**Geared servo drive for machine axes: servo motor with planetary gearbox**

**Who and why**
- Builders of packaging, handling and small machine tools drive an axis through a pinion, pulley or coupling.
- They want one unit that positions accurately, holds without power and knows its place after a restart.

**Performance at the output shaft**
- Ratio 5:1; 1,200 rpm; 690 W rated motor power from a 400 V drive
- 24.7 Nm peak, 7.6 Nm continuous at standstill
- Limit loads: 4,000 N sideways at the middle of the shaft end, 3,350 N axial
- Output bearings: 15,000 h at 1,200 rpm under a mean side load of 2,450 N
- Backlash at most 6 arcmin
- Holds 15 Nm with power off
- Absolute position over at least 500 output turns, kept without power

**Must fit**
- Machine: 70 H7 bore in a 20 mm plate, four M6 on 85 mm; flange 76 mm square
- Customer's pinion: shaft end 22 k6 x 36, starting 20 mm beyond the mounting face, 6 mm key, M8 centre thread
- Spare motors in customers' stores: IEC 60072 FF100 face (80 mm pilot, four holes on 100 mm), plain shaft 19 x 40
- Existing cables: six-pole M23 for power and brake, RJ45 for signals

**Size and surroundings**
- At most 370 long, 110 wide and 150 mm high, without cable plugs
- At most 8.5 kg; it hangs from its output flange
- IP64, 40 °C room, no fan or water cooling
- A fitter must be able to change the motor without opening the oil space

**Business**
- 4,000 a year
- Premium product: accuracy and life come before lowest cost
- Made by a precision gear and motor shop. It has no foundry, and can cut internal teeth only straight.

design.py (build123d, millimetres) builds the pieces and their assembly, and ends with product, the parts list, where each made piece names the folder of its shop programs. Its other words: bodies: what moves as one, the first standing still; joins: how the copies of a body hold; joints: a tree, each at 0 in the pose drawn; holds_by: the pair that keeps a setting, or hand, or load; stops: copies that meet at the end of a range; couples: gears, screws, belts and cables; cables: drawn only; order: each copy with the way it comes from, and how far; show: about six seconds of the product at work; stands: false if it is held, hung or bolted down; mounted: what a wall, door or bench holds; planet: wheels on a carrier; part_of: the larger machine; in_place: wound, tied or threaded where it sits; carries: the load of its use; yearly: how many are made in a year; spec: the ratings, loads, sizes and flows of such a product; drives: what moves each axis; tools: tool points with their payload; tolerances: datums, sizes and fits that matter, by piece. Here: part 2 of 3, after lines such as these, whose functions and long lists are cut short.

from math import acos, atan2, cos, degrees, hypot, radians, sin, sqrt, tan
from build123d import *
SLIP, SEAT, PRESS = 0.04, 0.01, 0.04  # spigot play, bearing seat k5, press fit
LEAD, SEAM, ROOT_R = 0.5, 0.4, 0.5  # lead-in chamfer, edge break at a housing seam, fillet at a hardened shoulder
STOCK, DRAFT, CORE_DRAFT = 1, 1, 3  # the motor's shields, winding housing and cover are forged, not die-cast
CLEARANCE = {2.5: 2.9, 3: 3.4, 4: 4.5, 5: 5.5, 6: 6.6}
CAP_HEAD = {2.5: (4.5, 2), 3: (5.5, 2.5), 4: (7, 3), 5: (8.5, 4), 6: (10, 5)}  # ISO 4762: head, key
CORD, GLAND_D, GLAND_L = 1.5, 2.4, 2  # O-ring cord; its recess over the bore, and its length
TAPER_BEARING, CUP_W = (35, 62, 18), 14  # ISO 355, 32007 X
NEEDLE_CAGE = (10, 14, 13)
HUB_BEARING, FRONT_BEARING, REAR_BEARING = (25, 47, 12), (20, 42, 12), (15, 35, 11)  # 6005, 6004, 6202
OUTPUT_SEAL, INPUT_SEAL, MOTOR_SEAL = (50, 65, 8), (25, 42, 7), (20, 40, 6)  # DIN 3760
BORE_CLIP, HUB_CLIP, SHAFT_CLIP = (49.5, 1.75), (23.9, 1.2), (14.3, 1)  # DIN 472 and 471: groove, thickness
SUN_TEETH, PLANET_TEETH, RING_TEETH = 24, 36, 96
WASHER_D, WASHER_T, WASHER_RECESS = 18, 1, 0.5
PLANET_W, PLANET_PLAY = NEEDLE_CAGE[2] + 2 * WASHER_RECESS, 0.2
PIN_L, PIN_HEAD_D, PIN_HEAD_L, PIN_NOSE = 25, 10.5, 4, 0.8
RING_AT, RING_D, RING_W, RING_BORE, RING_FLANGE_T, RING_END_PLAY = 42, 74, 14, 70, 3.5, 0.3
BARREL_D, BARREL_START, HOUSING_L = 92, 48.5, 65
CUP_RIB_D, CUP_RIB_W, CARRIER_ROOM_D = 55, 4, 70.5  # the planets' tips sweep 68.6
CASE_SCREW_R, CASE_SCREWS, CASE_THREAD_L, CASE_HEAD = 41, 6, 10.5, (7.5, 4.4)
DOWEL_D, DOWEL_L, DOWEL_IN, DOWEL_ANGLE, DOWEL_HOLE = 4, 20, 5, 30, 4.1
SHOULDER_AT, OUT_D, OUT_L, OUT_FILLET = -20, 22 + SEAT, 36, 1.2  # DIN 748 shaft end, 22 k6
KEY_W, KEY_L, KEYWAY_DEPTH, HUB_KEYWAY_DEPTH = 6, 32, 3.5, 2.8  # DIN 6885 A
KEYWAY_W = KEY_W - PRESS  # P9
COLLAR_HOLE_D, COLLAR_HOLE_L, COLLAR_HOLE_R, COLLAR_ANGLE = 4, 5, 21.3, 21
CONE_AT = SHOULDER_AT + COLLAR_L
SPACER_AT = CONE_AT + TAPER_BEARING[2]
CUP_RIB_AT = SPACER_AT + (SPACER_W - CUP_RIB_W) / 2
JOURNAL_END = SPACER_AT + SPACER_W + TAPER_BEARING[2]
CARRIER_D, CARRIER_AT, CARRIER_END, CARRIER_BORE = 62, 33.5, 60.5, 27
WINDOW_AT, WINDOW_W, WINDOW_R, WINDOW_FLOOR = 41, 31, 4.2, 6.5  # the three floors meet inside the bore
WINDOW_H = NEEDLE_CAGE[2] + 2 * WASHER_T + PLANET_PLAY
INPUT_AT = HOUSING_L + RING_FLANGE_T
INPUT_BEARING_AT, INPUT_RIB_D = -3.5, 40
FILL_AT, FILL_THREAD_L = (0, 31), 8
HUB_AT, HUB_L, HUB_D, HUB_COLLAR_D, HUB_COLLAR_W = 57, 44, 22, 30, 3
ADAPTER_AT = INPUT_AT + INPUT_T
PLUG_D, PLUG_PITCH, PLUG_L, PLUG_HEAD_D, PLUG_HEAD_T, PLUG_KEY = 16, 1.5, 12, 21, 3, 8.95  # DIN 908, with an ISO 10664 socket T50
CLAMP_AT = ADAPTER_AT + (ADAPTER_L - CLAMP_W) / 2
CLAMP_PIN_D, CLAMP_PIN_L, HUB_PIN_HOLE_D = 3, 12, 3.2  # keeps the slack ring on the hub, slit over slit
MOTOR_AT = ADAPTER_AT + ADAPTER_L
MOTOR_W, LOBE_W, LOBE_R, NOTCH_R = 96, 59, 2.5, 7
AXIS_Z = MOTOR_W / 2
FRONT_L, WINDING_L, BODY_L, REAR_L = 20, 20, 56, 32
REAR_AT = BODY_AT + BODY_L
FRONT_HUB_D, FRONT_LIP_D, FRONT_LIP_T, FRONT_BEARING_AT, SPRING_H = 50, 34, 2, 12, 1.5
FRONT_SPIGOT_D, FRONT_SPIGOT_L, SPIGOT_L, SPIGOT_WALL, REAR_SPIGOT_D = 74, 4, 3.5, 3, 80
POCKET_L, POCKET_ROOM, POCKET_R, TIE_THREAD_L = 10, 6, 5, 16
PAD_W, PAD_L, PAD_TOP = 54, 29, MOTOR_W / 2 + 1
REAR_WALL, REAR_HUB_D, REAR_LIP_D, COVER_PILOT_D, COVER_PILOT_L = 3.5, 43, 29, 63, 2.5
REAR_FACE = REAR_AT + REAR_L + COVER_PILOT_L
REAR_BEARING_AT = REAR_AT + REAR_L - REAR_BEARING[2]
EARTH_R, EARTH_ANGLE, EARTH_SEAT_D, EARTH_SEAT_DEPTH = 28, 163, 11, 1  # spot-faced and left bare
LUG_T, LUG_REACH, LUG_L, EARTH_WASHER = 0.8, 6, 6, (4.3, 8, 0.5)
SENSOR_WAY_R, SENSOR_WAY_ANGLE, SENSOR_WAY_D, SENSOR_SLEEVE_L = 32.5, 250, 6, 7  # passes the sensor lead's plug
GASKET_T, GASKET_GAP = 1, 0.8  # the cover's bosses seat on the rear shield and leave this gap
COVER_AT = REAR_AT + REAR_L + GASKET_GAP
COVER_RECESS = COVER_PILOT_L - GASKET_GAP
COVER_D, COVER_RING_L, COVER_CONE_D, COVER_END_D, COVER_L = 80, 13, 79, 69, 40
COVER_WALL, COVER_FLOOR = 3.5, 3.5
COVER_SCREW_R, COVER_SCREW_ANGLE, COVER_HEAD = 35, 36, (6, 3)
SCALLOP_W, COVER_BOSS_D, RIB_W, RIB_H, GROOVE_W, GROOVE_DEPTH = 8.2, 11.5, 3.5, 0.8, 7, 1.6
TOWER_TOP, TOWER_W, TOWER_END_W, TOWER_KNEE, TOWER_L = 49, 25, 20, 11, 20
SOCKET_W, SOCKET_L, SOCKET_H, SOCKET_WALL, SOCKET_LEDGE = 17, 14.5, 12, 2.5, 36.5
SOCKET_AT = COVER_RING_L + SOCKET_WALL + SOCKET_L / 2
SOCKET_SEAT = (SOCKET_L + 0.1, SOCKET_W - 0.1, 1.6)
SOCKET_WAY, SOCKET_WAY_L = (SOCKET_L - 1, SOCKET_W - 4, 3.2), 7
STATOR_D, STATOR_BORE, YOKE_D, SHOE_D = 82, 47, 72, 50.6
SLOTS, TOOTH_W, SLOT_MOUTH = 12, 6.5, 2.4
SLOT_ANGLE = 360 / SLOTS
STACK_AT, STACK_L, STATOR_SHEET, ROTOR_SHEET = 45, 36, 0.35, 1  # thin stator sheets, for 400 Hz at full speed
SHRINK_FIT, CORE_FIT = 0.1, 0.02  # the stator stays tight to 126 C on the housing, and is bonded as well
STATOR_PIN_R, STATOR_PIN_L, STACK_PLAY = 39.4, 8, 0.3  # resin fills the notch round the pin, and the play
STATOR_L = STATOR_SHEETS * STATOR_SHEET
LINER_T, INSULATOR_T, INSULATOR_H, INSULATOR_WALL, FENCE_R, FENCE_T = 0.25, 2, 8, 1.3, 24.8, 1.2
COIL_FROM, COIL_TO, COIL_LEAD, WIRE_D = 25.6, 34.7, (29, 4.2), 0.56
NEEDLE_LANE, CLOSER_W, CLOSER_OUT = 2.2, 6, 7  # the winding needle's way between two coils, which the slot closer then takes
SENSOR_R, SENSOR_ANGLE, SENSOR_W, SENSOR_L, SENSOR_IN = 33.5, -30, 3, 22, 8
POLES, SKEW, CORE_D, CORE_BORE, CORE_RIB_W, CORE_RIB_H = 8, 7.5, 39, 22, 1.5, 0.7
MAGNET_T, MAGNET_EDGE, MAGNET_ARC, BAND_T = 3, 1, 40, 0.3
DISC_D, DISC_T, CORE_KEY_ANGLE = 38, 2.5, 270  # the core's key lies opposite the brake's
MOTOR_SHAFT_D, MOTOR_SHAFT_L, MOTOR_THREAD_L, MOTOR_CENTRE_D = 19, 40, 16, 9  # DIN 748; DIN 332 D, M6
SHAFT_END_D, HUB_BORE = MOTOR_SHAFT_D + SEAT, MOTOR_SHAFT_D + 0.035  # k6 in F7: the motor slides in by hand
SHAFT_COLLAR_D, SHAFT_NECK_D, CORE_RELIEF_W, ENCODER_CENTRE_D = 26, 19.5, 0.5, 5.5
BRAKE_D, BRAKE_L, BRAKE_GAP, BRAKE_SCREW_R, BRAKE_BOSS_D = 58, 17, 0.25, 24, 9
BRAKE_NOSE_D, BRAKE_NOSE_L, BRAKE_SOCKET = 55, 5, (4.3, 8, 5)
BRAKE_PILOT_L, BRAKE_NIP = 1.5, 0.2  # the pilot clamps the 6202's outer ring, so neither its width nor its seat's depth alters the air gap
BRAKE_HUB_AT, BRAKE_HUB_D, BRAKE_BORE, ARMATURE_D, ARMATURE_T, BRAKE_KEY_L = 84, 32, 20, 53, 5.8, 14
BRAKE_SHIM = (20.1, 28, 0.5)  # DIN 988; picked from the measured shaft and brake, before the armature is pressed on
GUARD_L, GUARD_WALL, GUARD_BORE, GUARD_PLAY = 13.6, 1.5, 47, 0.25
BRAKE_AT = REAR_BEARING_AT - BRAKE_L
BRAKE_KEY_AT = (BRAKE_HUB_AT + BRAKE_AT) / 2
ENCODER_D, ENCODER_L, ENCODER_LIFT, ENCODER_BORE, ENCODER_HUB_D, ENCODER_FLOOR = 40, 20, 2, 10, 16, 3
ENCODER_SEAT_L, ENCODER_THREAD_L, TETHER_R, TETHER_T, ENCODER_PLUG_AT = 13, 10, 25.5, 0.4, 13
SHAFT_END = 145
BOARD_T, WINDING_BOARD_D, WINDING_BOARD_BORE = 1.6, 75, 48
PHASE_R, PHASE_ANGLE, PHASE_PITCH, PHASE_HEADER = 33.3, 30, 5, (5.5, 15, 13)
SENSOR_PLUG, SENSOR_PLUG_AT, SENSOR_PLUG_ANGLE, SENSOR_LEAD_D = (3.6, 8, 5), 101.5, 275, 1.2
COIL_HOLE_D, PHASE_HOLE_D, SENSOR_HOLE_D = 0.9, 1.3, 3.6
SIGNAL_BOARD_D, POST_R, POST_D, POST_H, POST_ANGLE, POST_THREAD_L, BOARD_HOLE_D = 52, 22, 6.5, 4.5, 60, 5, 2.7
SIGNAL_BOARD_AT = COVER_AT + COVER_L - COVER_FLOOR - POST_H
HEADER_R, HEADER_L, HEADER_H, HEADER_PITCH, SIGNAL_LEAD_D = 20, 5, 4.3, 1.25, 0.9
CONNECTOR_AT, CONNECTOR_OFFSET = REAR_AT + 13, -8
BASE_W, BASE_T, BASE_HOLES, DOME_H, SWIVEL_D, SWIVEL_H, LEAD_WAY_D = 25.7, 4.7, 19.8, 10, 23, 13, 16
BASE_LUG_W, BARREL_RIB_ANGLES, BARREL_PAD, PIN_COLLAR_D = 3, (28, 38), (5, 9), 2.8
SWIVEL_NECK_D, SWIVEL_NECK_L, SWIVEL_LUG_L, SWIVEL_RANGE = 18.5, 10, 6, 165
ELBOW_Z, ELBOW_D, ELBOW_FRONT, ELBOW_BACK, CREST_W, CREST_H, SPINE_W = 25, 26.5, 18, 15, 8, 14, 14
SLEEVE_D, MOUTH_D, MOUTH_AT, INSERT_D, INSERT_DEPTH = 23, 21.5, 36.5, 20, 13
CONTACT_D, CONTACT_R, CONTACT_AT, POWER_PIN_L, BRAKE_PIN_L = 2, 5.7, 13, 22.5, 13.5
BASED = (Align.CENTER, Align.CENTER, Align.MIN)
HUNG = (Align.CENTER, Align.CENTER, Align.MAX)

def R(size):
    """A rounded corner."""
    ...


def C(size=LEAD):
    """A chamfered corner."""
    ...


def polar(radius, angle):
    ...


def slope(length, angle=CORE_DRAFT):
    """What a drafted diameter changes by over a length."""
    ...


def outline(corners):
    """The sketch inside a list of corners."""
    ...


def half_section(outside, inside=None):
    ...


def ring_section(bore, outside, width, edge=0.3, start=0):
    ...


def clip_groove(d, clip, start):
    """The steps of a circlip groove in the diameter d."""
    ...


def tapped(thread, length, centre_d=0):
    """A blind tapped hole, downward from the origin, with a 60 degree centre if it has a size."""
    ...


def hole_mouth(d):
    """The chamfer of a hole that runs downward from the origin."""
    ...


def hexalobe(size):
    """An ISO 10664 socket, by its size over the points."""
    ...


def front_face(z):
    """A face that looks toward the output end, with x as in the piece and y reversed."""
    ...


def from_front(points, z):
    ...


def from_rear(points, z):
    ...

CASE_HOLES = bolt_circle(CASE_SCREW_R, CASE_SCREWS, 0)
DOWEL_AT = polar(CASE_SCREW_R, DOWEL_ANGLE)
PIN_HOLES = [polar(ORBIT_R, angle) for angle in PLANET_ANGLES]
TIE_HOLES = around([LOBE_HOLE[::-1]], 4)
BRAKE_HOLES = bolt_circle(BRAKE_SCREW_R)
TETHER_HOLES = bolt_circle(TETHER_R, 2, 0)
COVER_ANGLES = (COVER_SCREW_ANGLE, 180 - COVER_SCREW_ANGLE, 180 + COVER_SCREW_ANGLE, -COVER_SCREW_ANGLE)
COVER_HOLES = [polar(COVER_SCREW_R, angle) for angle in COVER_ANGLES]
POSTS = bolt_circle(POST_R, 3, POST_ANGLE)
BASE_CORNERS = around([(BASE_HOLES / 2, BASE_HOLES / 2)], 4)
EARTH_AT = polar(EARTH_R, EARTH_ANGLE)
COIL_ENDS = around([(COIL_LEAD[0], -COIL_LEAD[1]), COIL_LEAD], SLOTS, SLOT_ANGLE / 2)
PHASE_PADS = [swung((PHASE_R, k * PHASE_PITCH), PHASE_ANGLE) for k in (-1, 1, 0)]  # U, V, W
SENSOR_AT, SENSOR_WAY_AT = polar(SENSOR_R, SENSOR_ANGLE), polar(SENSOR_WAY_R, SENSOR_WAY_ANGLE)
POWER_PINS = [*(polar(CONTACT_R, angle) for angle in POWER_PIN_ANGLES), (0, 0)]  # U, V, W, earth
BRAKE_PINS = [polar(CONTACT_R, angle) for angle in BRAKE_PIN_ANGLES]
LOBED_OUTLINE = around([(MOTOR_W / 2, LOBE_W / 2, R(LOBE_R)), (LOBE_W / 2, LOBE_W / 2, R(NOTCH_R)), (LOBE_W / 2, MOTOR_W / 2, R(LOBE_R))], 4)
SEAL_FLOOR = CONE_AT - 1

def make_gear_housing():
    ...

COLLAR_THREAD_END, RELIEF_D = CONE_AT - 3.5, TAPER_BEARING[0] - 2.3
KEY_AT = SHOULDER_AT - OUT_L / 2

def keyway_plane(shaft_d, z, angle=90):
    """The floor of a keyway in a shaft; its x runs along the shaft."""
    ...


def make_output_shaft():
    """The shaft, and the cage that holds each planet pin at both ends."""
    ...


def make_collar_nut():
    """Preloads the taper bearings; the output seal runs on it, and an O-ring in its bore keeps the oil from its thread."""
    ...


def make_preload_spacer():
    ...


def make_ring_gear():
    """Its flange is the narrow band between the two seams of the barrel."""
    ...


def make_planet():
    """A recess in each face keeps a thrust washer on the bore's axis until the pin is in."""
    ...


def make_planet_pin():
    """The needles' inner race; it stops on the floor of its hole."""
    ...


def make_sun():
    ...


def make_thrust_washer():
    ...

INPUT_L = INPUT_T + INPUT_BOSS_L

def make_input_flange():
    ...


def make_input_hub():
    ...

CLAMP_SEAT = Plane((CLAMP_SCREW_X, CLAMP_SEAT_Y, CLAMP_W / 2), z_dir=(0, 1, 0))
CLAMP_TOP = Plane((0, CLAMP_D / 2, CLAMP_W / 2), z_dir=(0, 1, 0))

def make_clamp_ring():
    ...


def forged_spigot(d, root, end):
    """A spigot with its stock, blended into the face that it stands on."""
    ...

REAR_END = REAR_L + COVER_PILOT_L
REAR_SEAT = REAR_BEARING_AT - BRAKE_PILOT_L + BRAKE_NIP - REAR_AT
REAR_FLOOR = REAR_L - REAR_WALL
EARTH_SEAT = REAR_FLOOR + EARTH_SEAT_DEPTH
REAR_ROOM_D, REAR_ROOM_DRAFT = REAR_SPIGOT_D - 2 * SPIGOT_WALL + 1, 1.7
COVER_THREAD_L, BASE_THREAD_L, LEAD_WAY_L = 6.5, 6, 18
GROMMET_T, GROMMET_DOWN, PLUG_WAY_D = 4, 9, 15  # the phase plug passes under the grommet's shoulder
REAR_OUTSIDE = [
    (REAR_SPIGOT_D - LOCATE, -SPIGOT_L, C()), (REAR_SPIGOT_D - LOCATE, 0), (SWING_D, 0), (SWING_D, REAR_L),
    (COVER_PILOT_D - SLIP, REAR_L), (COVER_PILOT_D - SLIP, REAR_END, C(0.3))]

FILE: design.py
REAR_INSIDE = [
    (BRAKE_D + 1, -SPIGOT_L), (BRAKE_D + 1, REAR_SEAT), (REAR_BEARING[1] + SEAT, REAR_SEAT, C()), (REAR_BEARING[1] + SEAT, REAR_L),
    (REAR_LIP_D, REAR_L), (REAR_LIP_D, REAR_END)]
CONNECTOR_PAD = Plane((CONNECTOR_OFFSET, PAD_TOP, CONNECTOR_AT - REAR_AT), x_dir=(0, 0, 1), z_dir=(0, 1, 0))


def rear_boss(d):
    """A screw boss, blended into the rear shield's floor"""
    with BuildPart() as boss:
        revolve(half_section([(d, REAR_SEAT - STOCK), (d + 1, REAR_FLOOR - 0.2, R(2)), (d + 7, REAR_FLOOR + 0.2)]), Axis.Z)
    return boss.part


def rear_shield_forging():
    start, end, seat = -SPIGOT_L - STOCK, REAR_END + STOCK, REAR_SEAT - STOCK
    with BuildPart() as forging:
        extrude(Pos(Z=-STOCK) * outline(LOBED_OUTLINE), REAR_L + 2 * STOCK, taper=DRAFT)
        fillet(forging.faces().sort_by(Axis.Z)[-1].edges(), 2.8)
        with BuildSketch(Plane.XY.offset(-STOCK)), Locations((0, PAD_TOP + 1.5 * STOCK)):
            Rectangle(PAD_W, 6, align=(Align.CENTER, Align.MAX))
        extrude(amount=PAD_L + STOCK, taper=DRAFT + 0.2)
        add([forged_spigot(REAR_SPIGOT_D, 0, -SPIGOT_L), forged_spigot(COVER_PILOT_D, REAR_L, REAR_END)])
        revolve(half_section([
            (REAR_ROOM_D, start), (REAR_ROOM_D - slope(REAR_FLOOR - start, REAR_ROOM_DRAFT), REAR_FLOOR, R(1.5)),
            (REAR_HUB_D, REAR_FLOOR, R(0.8)), (REAR_HUB_D - slope(REAR_FLOOR - seat), seat),
            (REAR_BEARING[1] - 2 * STOCK, seat), (REAR_BEARING[1] - 3.5 * STOCK, REAR_L - STOCK, R(1.5)),
            (REAR_LIP_D - 2 * STOCK, REAR_L - STOCK), (REAR_LIP_D - 3 * STOCK, end)]), Axis.Z, mode=Mode.SUBTRACT)
        with Locations(BRAKE_HOLES):
            add(rear_boss(BRAKE_BOSS_D))
        with Locations([polar(COVER_SCREW_R + 1, angle) for angle in COVER_ANGLES]):
            add(rear_boss(BRAKE_BOSS_D - 1))
    return forging.part


def make_rear_shield():
    with BuildPart() as shield:
        add(rear_shield_forging())
        revolve(half_section(REAR_OUTSIDE, REAR_INSIDE), Axis.Z, mode=Mode.INTERSECT)
        with Locations(from_front(TIE_HOLES, 0)):
            add(tapped(6, TIE_THREAD_L), mode=Mode.SUBTRACT)
        with Locations(BRAKE_HOLES):
            Hole(CLEARANCE[4] / 2)
        with Locations(TETHER_HOLES):
            Hole(3 / 2)
        with Locations((*EARTH_AT, EARTH_SEAT)):
            Cylinder(EARTH_SEAT_D / 2, REAR_L, align=HUNG, mode=Mode.SUBTRACT)
            Hole(4 / 2)
        with Locations(SENSOR_WAY_AT):
            Hole(SENSOR_WAY_D / 2)
        with Locations(from_rear(COVER_HOLES, REAR_L)):
            add(tapped(3, COVER_THREAD_L), mode=Mode.SUBTRACT)
        with Locations(CONNECTOR_PAD):
            Box(2 * REAR_L, MOTOR_W, 3 * STOCK, align=BASED, mode=Mode.SUBTRACT)
            CounterBoreHole(PLUG_WAY_D / 2, LEAD_WAY_D / 2, GROMMET_DOWN, LEAD_WAY_L)
            add(hole_mouth(LEAD_WAY_D), mode=Mode.SUBTRACT)
            with Locations(BASE_CORNERS):
                add(tapped(2.5, BASE_THREAD_L), mode=Mode.SUBTRACT)
    return shield.part


GASKET_BORE = 2 * COVER_SCREW_R + 2


def gasket_opening():
    with BuildSketch() as opening:
        Circle(GASKET_BORE / 2)
        with Locations(COVER_HOLES):
            Circle(4.8, mode=Mode.SUBTRACT)
        Circle(COVER_PILOT_D / 2 + 0.2)
    return opening.sketch


def make_cover_gasket():
    with BuildPart() as gasket:
        Cylinder(COVER_D / 2, GASKET_T, align=BASED)
        extrude(gasket_opening(), GASKET_T, mode=Mode.SUBTRACT)
        with Locations(COVER_HOLES):
            Hole(CLEARANCE[3] / 2)
    return gasket.part


def tower_plane(y):
    """Across the signal tower at a height; its x runs along the shaft from the middle of the socket."""
    return Plane((0, y, SOCKET_AT), x_dir=(0, 0, 1), z_dir=(0, 1, 0))


def cover_room():
    floor, knee_d = COVER_L - COVER_FLOOR, COVER_BOSS_D + slope(COVER_RING_L)
    with BuildPart() as boss:
        revolve(half_section([(COVER_BOSS_D, -STOCK), (knee_d, COVER_RING_L), (knee_d + slope(COVER_L - COVER_RING_L, 4.5), COVER_L)]), Axis.Z)
    with BuildPart() as room:
        revolve(half_section([(COVER_D - 2 * COVER_WALL, -STOCK), (COVER_CONE_D - 2 * COVER_WALL - 0.5, COVER_RING_L),
                              (COVER_END_D - 2 * COVER_WALL + 1, floor, R(1.5))]), Axis.Z)
        with Locations([Rot(Z=angle) * Pos(COVER_SCREW_R, 0) for angle in COVER_ANGLES]):
            add(boss.part, mode=Mode.SUBTRACT)
        with Locations(from_rear(POSTS, floor)):
            Cone(POST_D / 2, POST_D / 2 + 0.4, POST_H, align=HUNG, mode=Mode.SUBTRACT)
    return room.part


def cone_strip(width, narrowing, depth):
    """A strip along the cover's cone, on the x axis, that reaches depth to each side of its surface."""
    with BuildPart() as strip:
        for z, d, w in ((COVER_RING_L, COVER_CONE_D, width), (COVER_L, COVER_END_D, width - narrowing)):
            with BuildSketch(Plane.XY.offset(z)), Locations((d / 2, 0)):
                Rectangle(2 * depth, w)
        loft(ruled=True)
    return strip.part


def cover_skin():
    with BuildPart() as skin:
        revolve(half_section([(COVER_D - slope(COVER_RING_L, 1.5), -STOCK), (COVER_D, COVER_RING_L),
                              (COVER_CONE_D, COVER_RING_L), (COVER_END_D, COVER_L)]), Axis.Z)
        for y, flare in ((TOWER_TOP - 20, 1), (TOWER_TOP + 2.5 * STOCK, 0)):
            front = COVER_RING_L - SOCKET_AT
            side = [(front, TOWER_W / 2 + flare), (front + TOWER_KNEE + 2 * flare, TOWER_W / 2 - 0.3 + flare), (front + TOWER_L + 4 * flare, TOWER_END_W / 2 + 0.5 * flare)]
            with BuildSketch(tower_plane(y)):
                Polygon(*[(x, -w) for x, w in side], *side[::-1], align=None)
        loft(ruled=True)
        split(bisect_by=tower_plane(TOWER_TOP + 1.5 * STOCK).rotated((CORE_DRAFT, 0, 0)), keep=Keep.BOTTOM)
        with PolarLocations(0, 4, 45):
            add(cone_strip(RIB_W, 0.8, RIB_H))
        with PolarLocations(0, 3, 180, 270):
            add(cone_strip(GROOVE_W - 0.8, -0.8, GROOVE_DEPTH), mode=Mode.SUBTRACT)
        for angle in COVER_ANGLES:  # flutes that lead to the screws
            with BuildSketch(front_face(COVER_L)), Locations(polar(COVER_SCREW_R + 5, angle)):
                SlotCenterToCenter(10, SCALLOP_W, rotation=angle)
            extrude(amount=COVER_L - COVER_RING_L, taper=2 * DRAFT, mode=Mode.SUBTRACT)
    return skin.part


def encoder_cover_forging():
    with BuildPart() as forging:
        add(cover_skin())
        add(cover_room(), mode=Mode.SUBTRACT)
    return forging.part


COVER_INSIDE = [(COVER_D + 2, -STOCK), (COVER_D + 2, 0), (COVER_PILOT_D, 0, C(0.3)), (COVER_PILOT_D, COVER_RECESS)]


def make_encoder_cover():
    with BuildPart() as cover:
        add(encoder_cover_forging())
        revolve(half_section(COVER_INSIDE), Axis.Z, mode=Mode.SUBTRACT)
        split(bisect_by=tower_plane(TOWER_TOP), keep=Keep.BOTTOM)
        with Locations(from_rear(COVER_HOLES, COVER_RING_L)):
            CounterBoreHole(CLEARANCE[3] / 2, COVER_HEAD[0] / 2, COVER_HEAD[1])
        with Locations(from_front(POSTS, SIGNAL_BOARD_AT - COVER_AT)):
            add(tapped(2.5, POST_THREAD_L), mode=Mode.SUBTRACT)
        for floor, size in ((SOCKET_LEDGE, SOCKET_SEAT), (SOCKET_LEDGE - SOCKET_WAY_L, SOCKET_WAY)):
            with BuildSketch(tower_plane(floor)):
                RectangleRounded(*size)
            extrude(amount=TOWER_TOP - floor, mode=Mode.SUBTRACT)
    return cover.part


# ---------------------------------------------------------------- Stator and rotor
def slot_outline(inset=0, mouth=SLOT_MOUTH):
    """One stator slot on the x axis, between teeth with parallel flanks."""
    apex = (TOOTH_W / 2 + inset) / sin(radians(SLOT_ANGLE / 2))
    x, y = polar(STATOR_D, SLOT_ANGLE / 2)
    with BuildSketch() as slot:
        Circle(YOKE_D / 2 - inset)
        Circle(SHOE_D / 2 + inset, mode=Mode.SUBTRACT)
        Polygon((apex, 0), (apex + x, -y), (apex + x, y), align=None, mode=Mode.INTERSECT)
        if mouth:
            with Locations((SHOE_D / 2, 0)):
                Rectangle(6, mouth)
    return slot.sketch


def make_stator_lamination():
    with BuildPart() as sheet:  # electrical steel M270-35A to EN 10106, with bonding varnish
        with BuildSketch():
            Circle((STATOR_D + SHRINK_FIT) / 2)
            Circle(STATOR_BORE / 2, mode=Mode.SUBTRACT)
            with PolarLocations(0, SLOTS):
                add(slot_outline(), mode=Mode.SUBTRACT)
            with Locations((0, STATOR_PIN_R)):
                RectangleRounded(DOWEL_HOLE, DOWEL_D, 0.3, align=(Align.CENTER, Align.MIN), mode=Mode.SUBTRACT)
        extrude(amount=STATOR_SHEET)
    return sheet.part


def radial_band(inner, outer, width):
    """What lies between two radii, along the x axis."""
    with BuildSketch() as band:
        Circle(outer)
        Circle(inner, mode=Mode.SUBTRACT)
        Rectangle(outer + 1, width, align=(Align.MIN, Align.CENTER), mode=Mode.INTERSECT)
    return band.sketch


def make_slot_liner():
    """Stands out of the stack at both ends, over the insulators."""
    with BuildPart() as liner:
        with BuildSketch():
            add(slot_outline(mouth=0))
            add(slot_outline(LINER_T), mode=Mode.SUBTRACT)
        extrude(amount=STATOR_L + 2 * INSULATOR_T)
    return liner.part


def make_slot_closer():
    """Folded paper: its feet overlap the liner and shut the slot's mouth, and its two leaves part the phases, out past the end turns."""
    inner, outer = SHOE_D / 2 + LINER_T, YOKE_D / 2 - LINER_T
    with BuildPart() as closer:
        with BuildSketch():
            add([radial_band(inner, outer, NEEDLE_LANE), radial_band(inner, inner + LINER_T, CLOSER_W)])
            add(radial_band(inner - 1, outer - LINER_T, NEEDLE_LANE - 2 * LINER_T), mode=Mode.SUBTRACT)
        extrude(amount=STATOR_L + 2 * CLOSER_OUT)
    return closer.part


def make_end_insulator():
    """Covers the ends of the teeth, fences the coils in and carries the winding board."""
    with BuildPart() as insulator:
        lean = slope(INSULATOR_H, DRAFT)
        revolve(half_section([(YOKE_D + 2 * INSULATOR_WALL + lean, 0), (YOKE_D + 2 * INSULATOR_WALL, INSULATOR_H)],
                             [(YOKE_D, 0), (YOKE_D + lean, INSULATOR_H)]), Axis.Z)
        with BuildSketch(), PolarLocations(FENCE_R - 0.6, SLOTS, SLOT_ANGLE / 2):
            Rectangle(YOKE_D / 2 - FENCE_R + 1.1, TOOTH_W - 0.2, align=(Align.MIN, Align.CENTER))
        extrude(amount=INSULATOR_T, taper=CORE_DRAFT)
        with BuildSketch(), PolarLocations(FENCE_R, SLOTS, SLOT_ANGLE / 2):
            Rectangle(FENCE_T, TOOTH_W + 2.5, align=(Align.MAX, Align.CENTER))
        extrude(amount=INSULATOR_H, taper=DRAFT)
    return insulator.part


def make_coil():
    """The turns round one tooth on the x axis, with both ends standing up to the winding board."""
    core_w, core_l = TOOTH_W + 2 * LINER_T, STATOR_L + 2 * INSULATOR_T
    with BuildPart() as coil:
        for x in (COIL_FROM, COIL_TO):
            build = x * tan(radians(SLOT_ANGLE / 2)) - NEEDLE_LANE / 2 / cos(radians(SLOT_ANGLE / 2)) - core_w / 2
            with BuildSketch(Plane.YZ.offset(x)):
                RectangleRounded(core_w + 2 * build, core_l + 2 * build, build)
        loft(ruled=True)
        Box(STATOR_D, core_w, core_l, mode=Mode.SUBTRACT)
        with Locations(from_rear([COIL_LEAD, (COIL_LEAD[0], -COIL_LEAD[1])], core_l / 2)):
            Cylinder(WIRE_D / 2, INSULATOR_H - INSULATOR_T + BOARD_T + 0.5, align=BASED)
    return coil.part


def make_winding_board():
    with BuildPart() as board:
        Cylinder(WINDING_BOARD_D / 2, BOARD_T, align=BASED)
        Hole(WINDING_BOARD_BORE / 2)
        for places, d in ((COIL_ENDS, COIL_HOLE_D), (PHASE_PADS, PHASE_HOLE_D), ([SENSOR_AT], SENSOR_HOLE_D)):
            with Locations(places):
                Hole(d / 2)
    return board.part


def make_signal_board():
    with BuildPart() as board:
        Cylinder(SIGNAL_BOARD_D / 2, BOARD_T, align=BASED)
        with Locations(POSTS):
            Hole(BOARD_HOLE_D / 2)
    return board.part


ENCODER_STEP, CORE_AT, CORE_SEAT_D = REAR_FACE + 1, STACK_AT - DISC_T, CORE_BORE + CORE_FIT
CORE_KEYWAY = keyway_plane(CORE_BORE, STACK_AT + STACK_L / 2, CORE_KEY_ANGLE)

MOTOR_SHAFT_OUTSIDE = [
    (SHAFT_END_D, -MOTOR_SHAFT_L, C(0.8)), (SHAFT_END_D, -LEAD), (FRONT_BEARING[0] + SEAT, LEAD),
    (FRONT_BEARING[0] + SEAT, FRONT_BEARING_AT + FRONT_BEARING[2]), (SHAFT_COLLAR_D, FRONT_BEARING_AT + FRONT_BEARING[2], C(0.3)),
    (SHAFT_COLLAR_D, CORE_AT, C(0.3)), (CORE_BORE - 1, CORE_AT), (CORE_BORE - 1, CORE_AT + CORE_RELIEF_W), (CORE_SEAT_D, CORE_AT + CORE_RELIEF_W),
    (CORE_SEAT_D, BRAKE_HUB_AT, C(0.4)), (BRAKE_BORE + PRESS, BRAKE_HUB_AT), (BRAKE_BORE + PRESS, BRAKE_AT), (SHAFT_NECK_D, BRAKE_AT + 1),
    (SHAFT_NECK_D, REAR_BEARING_AT, C(0.3)), (REAR_BEARING[0] + SEAT, REAR_BEARING_AT),
    *clip_groove(REAR_BEARING[0] + SEAT, SHAFT_CLIP, REAR_BEARING_AT + REAR_BEARING[2]),
    (REAR_BEARING[0] + SEAT, ENCODER_STEP, C()), (ENCODER_BORE - SEAT, ENCODER_STEP), (ENCODER_BORE - SEAT, SHAFT_END, C())]


def make_motor_shaft():
    with BuildPart() as shaft:
        revolve(half_section(MOTOR_SHAFT_OUTSIDE), Axis.Z)
        for floor, length in ((keyway_plane(BRAKE_BORE, BRAKE_KEY_AT), BRAKE_KEY_L), (CORE_KEYWAY, STACK_L)):
            with BuildSketch(floor):
                SlotOverall(length, KEYWAY_W)
            extrude(amount=KEY_W, mode=Mode.SUBTRACT)
        with Locations(front_face(-MOTOR_SHAFT_L)):
            add(tapped(6, MOTOR_THREAD_L, MOTOR_CENTRE_D), mode=Mode.SUBTRACT)
        with Locations((0, 0, SHAFT_END)):
            add(tapped(4, ENCODER_THREAD_L, ENCODER_CENTRE_D), mode=Mode.SUBTRACT)
    return shaft.part


def core_opening():
    """The rotor core's bore and keyway."""
    with BuildSketch() as opening:
        Circle(CORE_BORE / 2)
        with PolarLocations(0, 1, CORE_KEY_ANGLE + SKEW / 2):
            RectangleRounded(CORE_BORE / 2 + HUB_KEYWAY_DEPTH, KEY_W + SLIP, 0.3, align=(Align.MIN, Align.CENTER))
    return opening.sketch


def make_rotor_lamination():
    """The keyway lies half the skew off a pole: the rear pack is turned over, and so stands the whole skew from the front one."""
    with BuildPart() as sheet:
        with BuildSketch():
            Circle(CORE_D / 2)
            with PolarLocations(CORE_D / 2, POLES, 180 / POLES):  # ribs that locate the magnets
                Rectangle(2 * CORE_RIB_H, CORE_RIB_W)
            add(core_opening(), mode=Mode.SUBTRACT)
        extrude(amount=ROTOR_SHEET)
    return sheet.part


DISC_OUTSIDE = [(DISC_D, 0), (DISC_D, DISC_T, C(0.3))]
DISC_INSIDE = [(CORE_SEAT_D - PRESS, 0), (CORE_SEAT_D - PRESS, DISC_T, C(0.3))]


def make_balancing_disc():
    """Closes the core at each end. The finished rotor is balanced to ISO 21940 G2.5 by drilling into the two; no two are drilled alike"""
    with BuildPart() as disc:
        revolve(half_section(DISC_OUTSIDE, DISC_INSIDE), Axis.Z)
    return disc.part


def make_magnet():
    r, half = CORE_D / 2, MAGNET_ARC / 2
    with BuildPart() as magnet:
        with BuildSketch():
            with BuildLine():
                seat = CenterArc((0, 0), r, -half, MAGNET_ARC)
                crown = ThreePointArc(polar(r + MAGNET_EDGE, -half), (r + MAGNET_T, 0), polar(r + MAGNET_EDGE, half))
                Line(seat @ 0, crown @ 0)
                Line(seat @ 1, crown @ 1)
            make_face()
        extrude(amount=STACK_L / 2)
    return magnet.part


def make_rotor_band():
    with BuildPart() as band:
        Cylinder(CORE_D / 2 + MAGNET_T + BAND_T, STACK_L, align=BASED)
        Hole(CORE_D / 2 + MAGNET_T)
    return band.part


def make_temperature_sensor():
    """A 0.9 chip in two sleeves of 0.2, which run on through the winding board. It lies between the leaves of a slot closer, and touches no wire."""
    with BuildPart() as sensor:
        with BuildSketch():
            RectangleRounded(SENSOR_W, NEEDLE_LANE - 2 * LINER_T, 0.5)
        extrude(amount=SENSOR_L)
    return sensor.part


# ---------------------------------------------------------------- Brake, encoder and plugs
BRAKE_THREAD_L, BRAKE_BACK = 8, BRAKE_L - BRAKE_PILOT_L
BRAKE_SOCKET_AT = BRAKE_NOSE_L + 0.5 + BRAKE_SOCKET[2] / 2


def make_brake_body():
    pilot_d = REAR_BEARING[1] - SLIP
    with BuildPart() as body:
        revolve(half_section([(BRAKE_NOSE_D, 0, C()), (BRAKE_NOSE_D, BRAKE_NOSE_L), (BRAKE_D, BRAKE_NOSE_L), (BRAKE_D, BRAKE_BACK, C()),
                              (pilot_d, BRAKE_BACK), (pilot_d, BRAKE_L, C(0.3))],
                             [(24, 0), (24, BRAKE_L - 1), (REAR_LIP_D, BRAKE_L - 1), (REAR_LIP_D, BRAKE_L)]), Axis.Z)
        revolve(half_section([(48, 0), (48, 1)], [(36, 0), (36, 1)]), Axis.Z, mode=Mode.SUBTRACT)  # the potted coil lies between the two poles
        with Locations((0.3 - BRAKE_D / 2, 0, BRAKE_SOCKET_AT)):  # its keyed socket, with the plug in
            Box(*BRAKE_SOCKET, align=(Align.MAX, Align.CENTER, Align.CENTER))
        with Locations(from_rear(BRAKE_HOLES, BRAKE_BACK)):
            Hole(4 / 2, BRAKE_THREAD_L)
    return body.part


def make_brake_armature():
    length = BRAKE_AT - BRAKE_GAP - BRAKE_HUB_AT - BRAKE_SHIM[2]
    with BuildPart() as armature:
        revolve(half_section([(BRAKE_HUB_D, 0, C()), (BRAKE_HUB_D, length - ARMATURE_T), (ARMATURE_D, length - ARMATURE_T, C()), (ARMATURE_D, length)],
                             [(BRAKE_BORE, 0, C(0.3)), (BRAKE_BORE, length)]), Axis.Z)
        Box(KEY_W, BRAKE_BORE / 2 + HUB_KEYWAY_DEPTH, length, align=(Align.CENTER, Align.MIN, Align.MIN), mode=Mode.SUBTRACT)  # DIN 6885
    return armature.part


GUARD_SEAT_D = BRAKE_NOSE_D + GUARD_PLAY


def make_brake_guard():
    """A cup over the armature: it keeps the leads off it, and its dust off the winding board. Its rim stops on the brake's shoulder at z = 0."""
    floor = GUARD_WALL - GUARD_L
    with BuildPart() as guard:
        revolve(half_section([(BRAKE_D - slope(GUARD_L, 0.7), -GUARD_L, R(1.5)), (BRAKE_D, 0)],
                             [(GUARD_BORE + slope(GUARD_WALL), -GUARD_L), (GUARD_BORE, floor), (GUARD_SEAT_D - slope(-floor - BRAKE_NOSE_L, 1.2), floor, R(0.5)),
                              (GUARD_SEAT_D, -BRAKE_NOSE_L), (GUARD_SEAT_D, 0, C(0.4))]), Axis.Z)
    return guard.part


def make_phase_header():
    """The header on the winding board, with the latching plug of the three phase leads in it."""
    deep, wide, high = PHASE_HEADER
    with BuildPart() as part:
        Box(deep, wide, high - 4, align=BASED)
        Box(deep - 1, wide - 1.5, high, align=BASED)
        with Locations((deep / 2 - 0.5, 0, high - 6)):  # latch, on one side only
            Box(1, 3, 6, align=(Align.MIN, Align.CENTER, Align.MIN))
    return part.part


def make_sensor_plug():
    """The two halves of the sensor lead's coupling; its back lies at x = 0."""
    deep, long, wide = SENSOR_PLUG
    with BuildPart() as part:
        Box(deep, long - 2, wide, align=(Align.MAX, Align.CENTER, Align.CENTER))
        with Locations((-deep / 2, 0)):
            Box(deep - 1, long, wide - 1)
    return part.part


def make_encoder_body():
    with BuildPart() as body:
        revolve(ring_section(ENCODER_HUB_D + 0.2, ENCODER_D, ENCODER_L, LEAD, ENCODER_LIFT), Axis.Z)
        with PolarLocations(ENCODER_D / 2 - 0.2, 2):  # the spring support's two feet
            Box(TETHER_T, 10, 10, align=(Align.MIN, Align.CENTER, Align.MIN))
            Box(TETHER_R + 3.7 - ENCODER_D / 2, 10, TETHER_T, align=(Align.MIN, Align.CENTER, Align.MIN))
        with Locations(TETHER_HOLES):
            Hole(CLEARANCE[3] / 2)
        with Locations((0, ENCODER_D / 2, ENCODER_PLUG_AT)):
            Box(11, HEADER_L, HEADER_H)
    return body.part


def make_encoder_hub():
    with BuildPart() as hub:
        revolve(half_section([(ENCODER_HUB_D, -ENCODER_SEAT_L), (ENCODER_HUB_D, ENCODER_FLOOR)],
                             [(ENCODER_BORE, -ENCODER_SEAT_L, C()), (ENCODER_BORE, 0), (CLEARANCE[4], 0), (CLEARANCE[4], ENCODER_FLOOR)]), Axis.Z)
    return hub.part


def header(ways):
    """A JST GH side-entry header with its latching plug, which comes from +x."""
    with BuildPart() as part:
        Box(HEADER_L, HEADER_PITCH * ways + 3.25, HEADER_H - 0.8, align=BASED)
        Box(HEADER_L, HEADER_PITCH * ways, HEADER_H, align=BASED)
    return part.part


def make_drive_header():
    """Its seventh way is empty: it keeps the 24 V plug out of the encoder's 5 V header."""
    return header(7)


def make_signal_header():
    return header(6)


def make_sensor_header():
    return header(2)


SOCKET_TAIL = 3


def make_signal_socket():
    with BuildPart() as socket:
        with BuildSketch():
            RectangleRounded(SOCKET_L, SOCKET_W - 0.2, SOCKET_SEAT[2])
        extrude(amount=SOCKET_H)
        Box(SOCKET_L - 3, SOCKET_W - 6.5, SOCKET_TAIL, align=HUNG)
        with Locations((-0.5, 0, SOCKET_H)):  # IEC 60603-7 mouth, and the notch for the latch
            Box(6.9, 11.9, 11, align=HUNG, mode=Mode.SUBTRACT)
            Box(6.3, 4.1, 11, align=(Align.MIN, Align.CENTER, Align.MAX), mode=Mode.SUBTRACT)
    return socket.part


def plain_ring(bore, outside, length):
    with BuildPart() as ring:
        Cylinder(outside / 2, length, align=BASED)
        Hole(bore / 2)
    return ring.part


def make_lead_sleeve():
    return plain_ring(2 * SENSOR_LEAD_D + 0.2, SENSOR_WAY_D + 0.1, SENSOR_SLEEVE_L)


def make_earth_washer():
    return plain_ring(*EARTH_WASHER)


def make_brake_shim():
    return plain_ring(*BRAKE_SHIM)


def make_earth_lug():
    with BuildPart() as lug:
        Cylinder(4, LUG_T, align=BASED)
        Box(LUG_REACH - 1, 3, LUG_T, align=(Align.MIN, Align.CENTER, Align.MIN))
        with Locations((LUG_REACH - 1, 0)):
            Box(LUG_T, 3, LUG_L / 2, align=(Align.MAX, Align.CENTER, Align.MIN))
        with Locations((LUG_REACH, 0, LUG_L)):
            Cylinder(1.6, LUG_L - 2, align=HUNG)
        Hole(4.3 / 2)
    return lug.part


LEAD_SPREAD, PHASE_LEAD_D, BRAKE_LEAD_D = 0.8, 1.8, 1.4


def make_lead_grommet():
    """Keeps the six leads off the edge of their way, so that they twist only above it."""
    with BuildPart() as grommet:
        revolve(half_section([(LEAD_WAY_D + 0.2, 0, C()), (LEAD_WAY_D + 0.2, GROMMET_T)]), Axis.Z)
        for pins, d in ((POWER_PINS, PHASE_LEAD_D), (BRAKE_PINS, BRAKE_LEAD_D)):
            with Locations([(LEAD_SPREAD * x, LEAD_SPREAD * y) for x, y in pins]):
                Hole(d / 2 + 0.1)
    return grommet.part


ELBOW = Plane((0, 0, ELBOW_Z), x_dir=(1, 0, 0), z_dir=(0, -1, 0))  # z runs out through the connector's mouth
BASE_SEAL_D = 18


def elbow_barrel():
    """The connector's level barrel with its crest, mitred where it meets the upright."""
    r = ELBOW_D / 2
    with BuildPart() as barrel:
        with BuildSketch(ELBOW.offset(-ELBOW_BACK)):
            Circle(r)
        extrude(amount=ELBOW_BACK + ELBOW_FRONT)
        for z, foot, top in ((-ELBOW_BACK, r - 0.1, CREST_H), (0, r - 0.1, CREST_H), (ELBOW_FRONT - 1, r - 0.5, r - 1)):
            with BuildSketch(ELBOW.offset(z)):
                add(outline([polar(foot, 40), (CREST_W / 2, top, R(2)), (-CREST_W / 2, top, R(2)), polar(foot, 140)]))
        loft(ruled=True)
        with BuildSketch(ELBOW.offset(-5)), Locations([polar(r - 0.15, angle) for rib in BARREL_RIB_ANGLES for angle in (rib, 180 - rib)]):
            Circle(0.5)
        extrude(amount=ELBOW_FRONT + 3.5)
        with BuildPart(mode=Mode.PRIVATE) as pads:  # a raised field on each side
            with BuildSketch(Plane.YZ), Locations((-ELBOW_FRONT / 2 + 2, ELBOW_Z - 1.5)):
                RectangleRounded(*BARREL_PAD, 1.2)
            extrude(amount=r + 1, both=True)
            with BuildSketch(ELBOW):
                Circle(r + 0.25)
            extrude(amount=ELBOW_FRONT, mode=Mode.INTERSECT)
        add(pads.part)
        with BuildSketch(Plane.YZ):
            add(outline([(-ELBOW_FRONT + 6, ELBOW_Z - r - 1), (ELBOW_BACK + 1, ELBOW_Z - r - 1), (ELBOW_BACK + 1, ELBOW_Z + 5), (6, ELBOW_Z + 5), (-2, ELBOW_Z - 7.5, R(25))]))
        extrude(amount=r + 1, both=True, mode=Mode.SUBTRACT)
        plan = [(r + 1, -ELBOW_FRONT), (r + 1, 3, R(12)), (SPINE_W / 2 - 1, ELBOW_BACK, R(3))]
        extrude(outline(plan + [(-x, *rest) for x, *rest in plan[::-1]]), 2 * ELBOW_Z, mode=Mode.INTERSECT)
        Cylinder(SWIVEL_D / 2 + 0.5, SWIVEL_H + 0.2, align=BASED, mode=Mode.SUBTRACT)
        with BuildSketch(ELBOW.offset(-5)), Locations([polar(r, angle) for angle in (18, 162)]):  # seam of the lid
            Circle(0.4)
        extrude(amount=ELBOW_FRONT + 3.5, mode=Mode.SUBTRACT)
    return barrel.part


def swivel_lug(angle, radius):
    """A sector that ends the connector's swing."""
    half = (180 - SWIVEL_RANGE) / 2
    with BuildSketch() as lug:
        Circle(radius)
        Polygon((0, 0), polar(SWIVEL_D, angle - half), polar(SWIVEL_D, angle + half), align=None, mode=Mode.INTERSECT)
    return Pos(Z=SWIVEL_H - SWIVEL_LUG_L) * lug.sketch


def make_connector_base():
    with BuildPart() as base:
        revolve(half_section([(38, 0), (38, BASE_T), (32, BASE_T), (26, DOME_H), (SWIVEL_D + 0.6, DOME_H), (SWIVEL_D + 0.6, SWIVEL_H, C(SEAM))]), Axis.Z)
        with BuildSketch():
            RectangleRounded(BASE_W, BASE_W, 2)
        extrude(amount=SWIVEL_H, mode=Mode.INTERSECT)
        with BuildSketch(Plane.XY.offset(BASE_T)), PolarLocations(BASE_HOLES / sqrt(2) + 3, 4, 45):
            SlotCenterToCenter(6, 5.2)
        extrude(amount=SWIVEL_H, mode=Mode.SUBTRACT)
        with Locations((-BASE_W / 4, -BASE_W / 2 + 0.4, BASE_T)):  # the rib to one side of the swivel's middle
            Box(BASE_LUG_W, 3, SWIVEL_H - BASE_T - 1.4, align=(Align.MIN, Align.MIN, Align.MIN))
        with Locations((0, 0, SWIVEL_H)):
            Hole(SWIVEL_NECK_D / 2 + 1.5, SWIVEL_LUG_L)
        extrude(swivel_lug(270, SWIVEL_NECK_D / 2 + 1.7), SWIVEL_LUG_L)
        with Locations((0, 0, SWIVEL_H)):
            CounterBoreHole(LEAD_WAY_D / 2, SWIVEL_NECK_D / 2, SWIVEL_NECK_L)
        revolve(half_section([(BASE_SEAL_D + 3.4, 0), (BASE_SEAL_D + 3.4, GLAND_D / 2)], [(BASE_SEAL_D - 0.6, 0), (BASE_SEAL_D - 0.6, GLAND_D / 2)]),
                Axis.Z, mode=Mode.SUBTRACT)
        with Locations(BASE_CORNERS):
            Hole(2.7 / 2, BASE_T)
    return base.part


def make_connector_elbow():
    with BuildPart() as elbow:
        revolve(half_section([(SWIVEL_NECK_D - SLIP, SWIVEL_H - SWIVEL_NECK_L, C()), (SWIVEL_NECK_D - SLIP, SWIVEL_H),
                              (SWIVEL_D, SWIVEL_H, C(SEAM)), (SWIVEL_D, ELBOW_Z + 5)]), Axis.Z)
        extrude(swivel_lug(90, SWIVEL_NECK_D / 2 + 1.4), SWIVEL_LUG_L)
        add(elbow_barrel())
        with BuildSketch(Plane.XY.offset(SWIVEL_H + 3)), Locations((0, ELBOW_BACK - 4.2)):  # spine with the screw of the lid
            RectangleRounded(SPINE_W, 8, 2)
        extrude(amount=ELBOW_Z - SWIVEL_H + 6)
        with Locations((0, ELBOW_BACK - 4, ELBOW_Z + CREST_H)):
            CounterBoreHole(0.9, 2.2, 0.5, 2)
        with Locations((0, 5 - ELBOW_FRONT, ELBOW_Z + CREST_H)):
            Hole(0.9, 1.5)
        Cylinder(LEAD_WAY_D / 2, ELBOW_Z + 4, align=BASED, mode=Mode.SUBTRACT)
        with BuildSketch(ELBOW.offset(-5)):
            Circle(INSERT_D / 2 - 1)
        extrude(amount=2 * ELBOW_FRONT, mode=Mode.SUBTRACT)
        with BuildSketch(ELBOW.offset(ELBOW_FRONT - 3)):
            Circle(SLEEVE_D / 2)
        extrude(amount=3, mode=Mode.SUBTRACT)
    return elbow.part


def make_connector_sleeve():
    """The plated nose: an M23 x 1 thread, broken by flats for the quick lock."""
    thread_at = ELBOW_FRONT + 5
    crests = [step for k in range(7) for step in ((SLEEVE_D - 1, thread_at + k), (SLEEVE_D, thread_at + k + 0.5))]
    with BuildPart() as sleeve:
        revolve(half_section([(SLEEVE_D, ELBOW_FRONT - 3), (SLEEVE_D, ELBOW_FRONT + 0.8), (MOUTH_D, ELBOW_FRONT + 0.8), (MOUTH_D, ELBOW_FRONT + 2.8),
                              (SLEEVE_D + 0.4, ELBOW_FRONT + 2.8), (SLEEVE_D + 0.4, ELBOW_FRONT + 4), (SLEEVE_D - 1, ELBOW_FRONT + 4), *crests,
                              (MOUTH_D, thread_at + 7.3), (MOUTH_D, MOUTH_AT, C(0.3))], [(INSERT_D, ELBOW_FRONT - 3), (INSERT_D, MOUTH_AT)]), Axis.Z)
        with Locations((0, 0, thread_at)), PolarLocations(SLEEVE_D / 2 - 0.6, 6, 30):
            Box(2, 4, 8, align=(Align.MIN, Align.CENTER, Align.MIN), mode=Mode.SUBTRACT)
    return sleeve.part


def make_connector_insert():
    with BuildPart() as insert:
        with Locations((0, 0, MOUTH_AT)):
            Cylinder(INSERT_D / 2, MOUTH_AT - ELBOW_FRONT + 3, align=HUNG)
            Hole(INSERT_D / 2 - 0.9, INSERT_DEPTH)
            with PolarLocations(INSERT_D / 2 - 1, 3, 35):  # coding keys
                Box(1, 3.5, INSERT_DEPTH, align=HUNG)
        with Locations(from_rear(POWER_PINS, MOUTH_AT - INSERT_DEPTH)):  # collars that leave the long pins' ends bare
            Cylinder(PIN_COLLAR_D / 2, INSERT_DEPTH / 2, align=BASED)
        with Locations(POWER_PINS + BRAKE_PINS):
            Hole(CONTACT_D / 2)
    return insert.part


def contact(length):
    with BuildPart() as pin:
        Cylinder(CONTACT_D / 2, length, align=BASED)
        fillet(pin.edges().sort_by(Axis.Z)[-1], 0.8)
    return pin.part


def make_power_contact():
    return contact(POWER_PIN_L)


def make_brake_contact():
    return contact(BRAKE_PIN_L)


# ---------------------------------------------------------------- Standard parts
def make_cap_screw(d, length, lobes=0):
    """ISO 4762, or ISO 14579 if lobes gives the size of a hexalobular socket."""
    head_d, key = CAP_HEAD[d]
    with BuildPart() as screw:
        revolve(half_section([(d, -length, C(0.1 * d)), (d, 0), (head_d, 0), (head_d, d, R(0.12 * d))]), Axis.Z)
        with BuildSketch(Plane.XY.offset(d)):
            if lobes:
                add(hexalobe(lobes))
            else:
                RegularPolygon(key / 2, 6, major_radius=False)
        extrude(amount=-0.55 * d, mode=Mode.SUBTRACT)
    return screw.part


PAN_D, PAN_L, PAN_HEAD = 2.5, 10, (5, 2.1, 2.4)  # ISO 14583: across, high, socket T8


def make_pan_screw():
    head_d, head_h, socket = PAN_HEAD
    with BuildPart() as screw:
        revolve(half_section([(PAN_D, -PAN_L, C(0.25)), (PAN_D, 0), (head_d, 0), (head_d, head_h, R(1.1))]), Axis.Z)
        extrude(Pos(Z=head_h) * hexalobe(socket), -1.1, mode=Mode.SUBTRACT)
    return screw.part


def make_access_plug():
    with BuildPart() as plug:
        revolve(half_section([(PLUG_D, -PLUG_L, C(1)), (PLUG_D, 0), (PLUG_HEAD_D, 0), (PLUG_HEAD_D, PLUG_HEAD_T, R(0.5))]), Axis.Z)
        extrude(Pos(Z=PLUG_HEAD_T) * hexalobe(PLUG_KEY), -7.5, mode=Mode.SUBTRACT)
    return plug.part


def make_fill_plug():
    with BuildPart() as plug:
        revolve(half_section([(6, -6, C(0.6)), (6, 0)]), Axis.Z)
        with BuildSketch():
            RegularPolygon(3 / 2, 6, major_radius=False)
        extrude(amount=-3, mode=Mode.SUBTRACT)
    return plug.part


def make_key(length):
    with BuildPart() as key:
        with BuildSketch():
            SlotOverall(length, KEY_W)
        extrude(amount=KEY_W)
        chamfer(key.edges().filter_by(Plane.XY), 0.3)
    return key.part


def make_pin(d, length):
    with BuildPart() as pin:  # tolerance m6
        revolve(half_section([(d + SEAT, 0, C(0.4)), (d + SEAT, length, C(0.4))]), Axis.Z)
    return pin.part


def make_clamp_pin():
    with BuildPart() as pin:  # ISO 8752, as it sits in its hole
        revolve(half_section([(CLAMP_PIN_D + SEAT, -CLAMP_PIN_L, C(0.2)), (CLAMP_PIN_D + SEAT, 0, C(0.2))], [(CLAMP_PIN_D - 1.2, -CLAMP_PIN_L), (CLAMP_PIN_D - 1.2, 0)]), Axis.Z)
    return pin.part


def race_d(bearing):
    return bearing[0] + 0.32 * (bearing[1] - bearing[0])


def ball_row(bearing, play=0):
    """The room that the balls take in their deep groove."""
    with BuildPart() as row, Locations((0, 0, bearing[2] / 2)):
        Torus(race_d(bearing) / 2 + 2.2, 3 + play)
    return row.part


def make_inner_ring(bearing):
    with BuildPart() as ring:
        revolve(ring_section(bearing[0], race_d(bearing), bearing[2], 0.4), Axis.Z)
        add(ball_row(bearing, 0.02), mode=Mode.SUBTRACT)
    return ring.part


def make_outer_ring(bearing):
    with BuildPart() as ring:  # with its balls and shields
        revolve(ring_section(race_d(bearing) + 0.1, bearing[1], bearing[2], 0.4), Axis.Z)
        add(ball_row(bearing))
    return ring.part


CUP_RACE = (58, 50)  # the raceway's wide and narrow end


def make_bearing_cone():
    bore, _, width = TAPER_BEARING
    with BuildPart() as cone:  # with its rollers and cage
        revolve(half_section([(48, 0, C()), (48, 2), (CUP_RACE[0] - 1, 2), (CUP_RACE[0] - 0.04, width - CUP_W), (CUP_RACE[1] + 0.8, width - 1.5), (43, width - 1.5), (43, width)],
                             [(bore, 0, C(1)), (bore, width, C())]), Axis.Z)
    return cone.part


def make_bearing_cup():
    _, outside, width = TAPER_BEARING
    with BuildPart() as cup:
        revolve(half_section([(outside, width - CUP_W, C()), (outside, width, C(1))], [(CUP_RACE[0], width - CUP_W), (CUP_RACE[1], width)]), Axis.Z)
    return cup.part


def make_needle_cage():
    with BuildPart() as cage:
        revolve(ring_section(NEEDLE_CAGE[0], NEEDLE_CAGE[1], NEEDLE_CAGE[2] - 0.2, start=0.1), Axis.Z)
    return cage.part


def make_lip_seal(size):
    """DIN 3760; the ridged air side lies at z = 0."""
    shaft, outside, width = size
    with BuildPart() as seal:
        revolve(half_section(
            [(outside - 4.5, 0.7), (outside - 4, 0), (outside + 0.2, 0, C(0.4)), (outside + 0.2, width, C())],
            [(outside - 6, 0.7), (outside - 6.5, 0.2), (outside - 9, 0.2), (outside - 10, 1.5), (shaft + 1.5, 1.5), (shaft, width - 3), (shaft, width - 2.4),
             (shaft + 2, width - 1), (shaft + 4.5, width - 1), (shaft + 4.5, 3), (outside - 3.5, 3), (outside - 3.5, width)]), Axis.Z)
    return seal.part


def make_o_ring(bore):
    with BuildPart() as ring:
        Torus((bore + CORD) / 2, CORD / 2)
    return ring.part


def make_circlip(clip, width):
    """A retaining ring in its groove: width is positive on a shaft and negative in a bore."""
    groove, thickness = clip
    with BuildPart() as ring:
        with BuildSketch():
            Circle(max(groove / 2, groove / 2 + width))
            Circle(min(groove / 2, groove / 2 + width), mode=Mode.SUBTRACT)
            Rectangle(groove, groove / 8, align=(Align.MIN, Align.CENTER), mode=Mode.SUBTRACT)
            with Locations([polar(groove / 2 + 0.6 * width, angle) for angle in (-16, 16)]):
                Circle(abs(width) / 4, mode=Mode.SUBTRACT)
        extrude(amount=thickness)
    return ring.part


SPRING_T, SPRING_PRELOAD, SPRING_WAVES = 0.4, 0.2, 3


def make_wave_spring():
    rise = (SPRING_H + SPRING_PRELOAD - SPRING_T) / 2
    with BuildPart() as spring:
        rims = [Edge.make_spline([(*polar(d / 2, angle), rise * (1 - cos(radians(SPRING_WAVES * angle)))) for angle in range(35, 386, 10)])
                for d in (FRONT_LIP_D + 0.5, FRONT_BEARING[1] - 1)]
        add(Solid.extrude(Face.make_surface_from_curves(*rims), (0, 0, SPRING_T)))
    return spring.part


# ---------------------------------------------------------------- Places
def station(x):
    """On the axis, x behind the mounting face."""
    return Plane((x, 0, AXIS_Z), x_dir=(0, 1, 0), z_dir=(1, 0, 0)).location


def motor(z):
    """On the axis, z behind the motor's flange face."""
    return station(MOTOR_AT + z)


TURNED_ROUND = Rot(X=180)
CONNECTOR = motor(REAR_AT) * CONNECTOR_PAD.location
MOUTH = CONNECTOR * ELBOW.location
SIGNAL_SIDE = motor(SIGNAL_BOARD_AT - BOARD_T) * TURNED_ROUND
CAGE_AT = WINDOW_AT + WASHER_T + PLANET_PLAY / 2
PLANET_AT = CAGE_AT - WASHER_RECESS
PACKS = (Rot(Z=-SKEW / 2), Pos(Z=STACK_L) * Rot(Z=SKEW / 2) * Rot(Y=180))  # the rotor core's two halves
SENSOR_END = STACK_AT + STACK_L - SENSOR_IN + SENSOR_L
REAR_WALL_R = (REAR_ROOM_D - slope(SENSOR_PLUG_AT - REAR_AT + SPIGOT_L + STOCK, REAR_ROOM_DRAFT)) / 2  # where the sensor's coupling is bonded
SENSOR_PLUG_R = sqrt(REAR_WALL_R ** 2 - (SENSOR_PLUG[1] / 2 - 1) ** 2)

if __name__ == "__main__":
    planet, washer, cage, planet_pin = make_planet(), make_thrust_washer(), make_needle_cage(), make_planet_pin()
    cone, cup, wide_o_ring = make_bearing_cone(), make_bearing_cup(), make_o_ring(RING_D)
    stator_sheet, rotor_sheet, magnet = make_stator_lamination(), make_rotor_lamination(), make_magnet()
    liner, closer, insulator, coil, disc = make_slot_liner(), make_slot_closer(), make_end_insulator(), make_coil(), make_balancing_disc()
    power_contact, brake_contact = make_power_contact(), make_brake_contact()
    assembly = Compound(children=[
        station(0) * make_gear_housing(),  # Gear housing-1
        station(CUP_RIB_AT - TAPER_BEARING[2]) * cup,  # Bearing cup-1
        station(CUP_RIB_AT + CUP_RIB_W + TAPER_BEARING[2]) * TURNED_ROUND * cup,  # Bearing cup-2
        station(CONE_AT) * cone,  # Bearing cone-1
        station(JOURNAL_END) * TURNED_ROUND * cone,  # Bearing cone-2
        station(SPACER_AT) * make_preload_spacer(),  # Preload spacer-1
        station(0) * make_output_shaft(),  # Output shaft-1
        station(0) * keyway_plane(OUT_D, KEY_AT).location * make_key(KEY_L),  # Output key-1
        station(SHOULDER_AT) * Rot(Z=COLLAR_ANGLE) * make_collar_nut(),  # Collar nut-1
        station((COLLAR_THREAD_END + CONE_AT) / 2) * make_o_ring(RELIEF_D - 0.2),  # Collar O-ring-1
        station(SEAL_FLOOR - OUTPUT_SEAL[2]) * make_lip_seal(OUTPUT_SEAL),  # Output seal-1
        *[station(PLANET_AT) * Pos(at) * Rot(Z=180 / PLANET_TEETH) * planet for at in PIN_HOLES],  # Planet
        *[station(CAGE_AT) * Pos(at) * cage for at in PIN_HOLES],  # Needle cage
        *[station(x) * Pos(at) * washer for x in (WINDOW_AT, WINDOW_AT + WINDOW_H - WASHER_T) for at in PIN_HOLES],  # Thrust washer
        *[station(CARRIER_END - PIN_L) * Pos(at) * planet_pin for at in PIN_HOLES],  # Planet pin
        station(RING_AT) * make_ring_gear(),  # Ring gear-1
        station(HOUSING_L - GLAND_L / 2) * wide_o_ring,  # Housing O-ring-1

        station(INPUT_AT - GLAND_L / 2) * make_o_ring(RING_BORE),  # Input O-ring-1
        station(HOUSING_L - DOWEL_IN) * Pos(DOWEL_AT) * make_pin(DOWEL_D, DOWEL_L),  # Dowel-1
        station(INPUT_AT) * make_input_flange(),  # Input flange-1
        *[station(ADAPTER_AT - CASE_HEAD[1]) * Pos(at) * make_cap_screw(4, 16) for at in CASE_HOLES],  # Case screw
        station(ADAPTER_AT - 0.3) * Pos(FILL_AT) * make_fill_plug(),  # Fill plug-1
        station(INPUT_AT + INPUT_BEARING_AT) * make_outer_ring(HUB_BEARING),  # Hub bearing outer-1
        station(INPUT_AT + INPUT_BEARING_AT) * make_inner_ring(HUB_BEARING),  # Hub bearing inner-1
        station(INPUT_AT + INPUT_BEARING_AT - BORE_CLIP[1]) * make_circlip(BORE_CLIP, -4.4),  # Bore circlip-1
        station(INPUT_AT + INPUT_BEARING_AT + HUB_BEARING[2]) * make_circlip(HUB_CLIP, 3),  # Hub circlip-1
        station(INPUT_AT + INPUT_L) * TURNED_ROUND * make_lip_seal(INPUT_SEAL),  # Input seal-1
        station(HUB_AT) * make_input_hub(),  # Input hub-1
        station(HUB_AT) * make_sun(),  # Sun-1
        station(CLAMP_AT) * make_clamp_ring(),  # Clamp ring-1
        station(CLAMP_AT) * CLAMP_SEAT.location * make_cap_screw(6, 20),  # Clamp screw-1
        station(CLAMP_AT) * CLAMP_TOP.location * make_clamp_pin(),  # Clamp pin-1
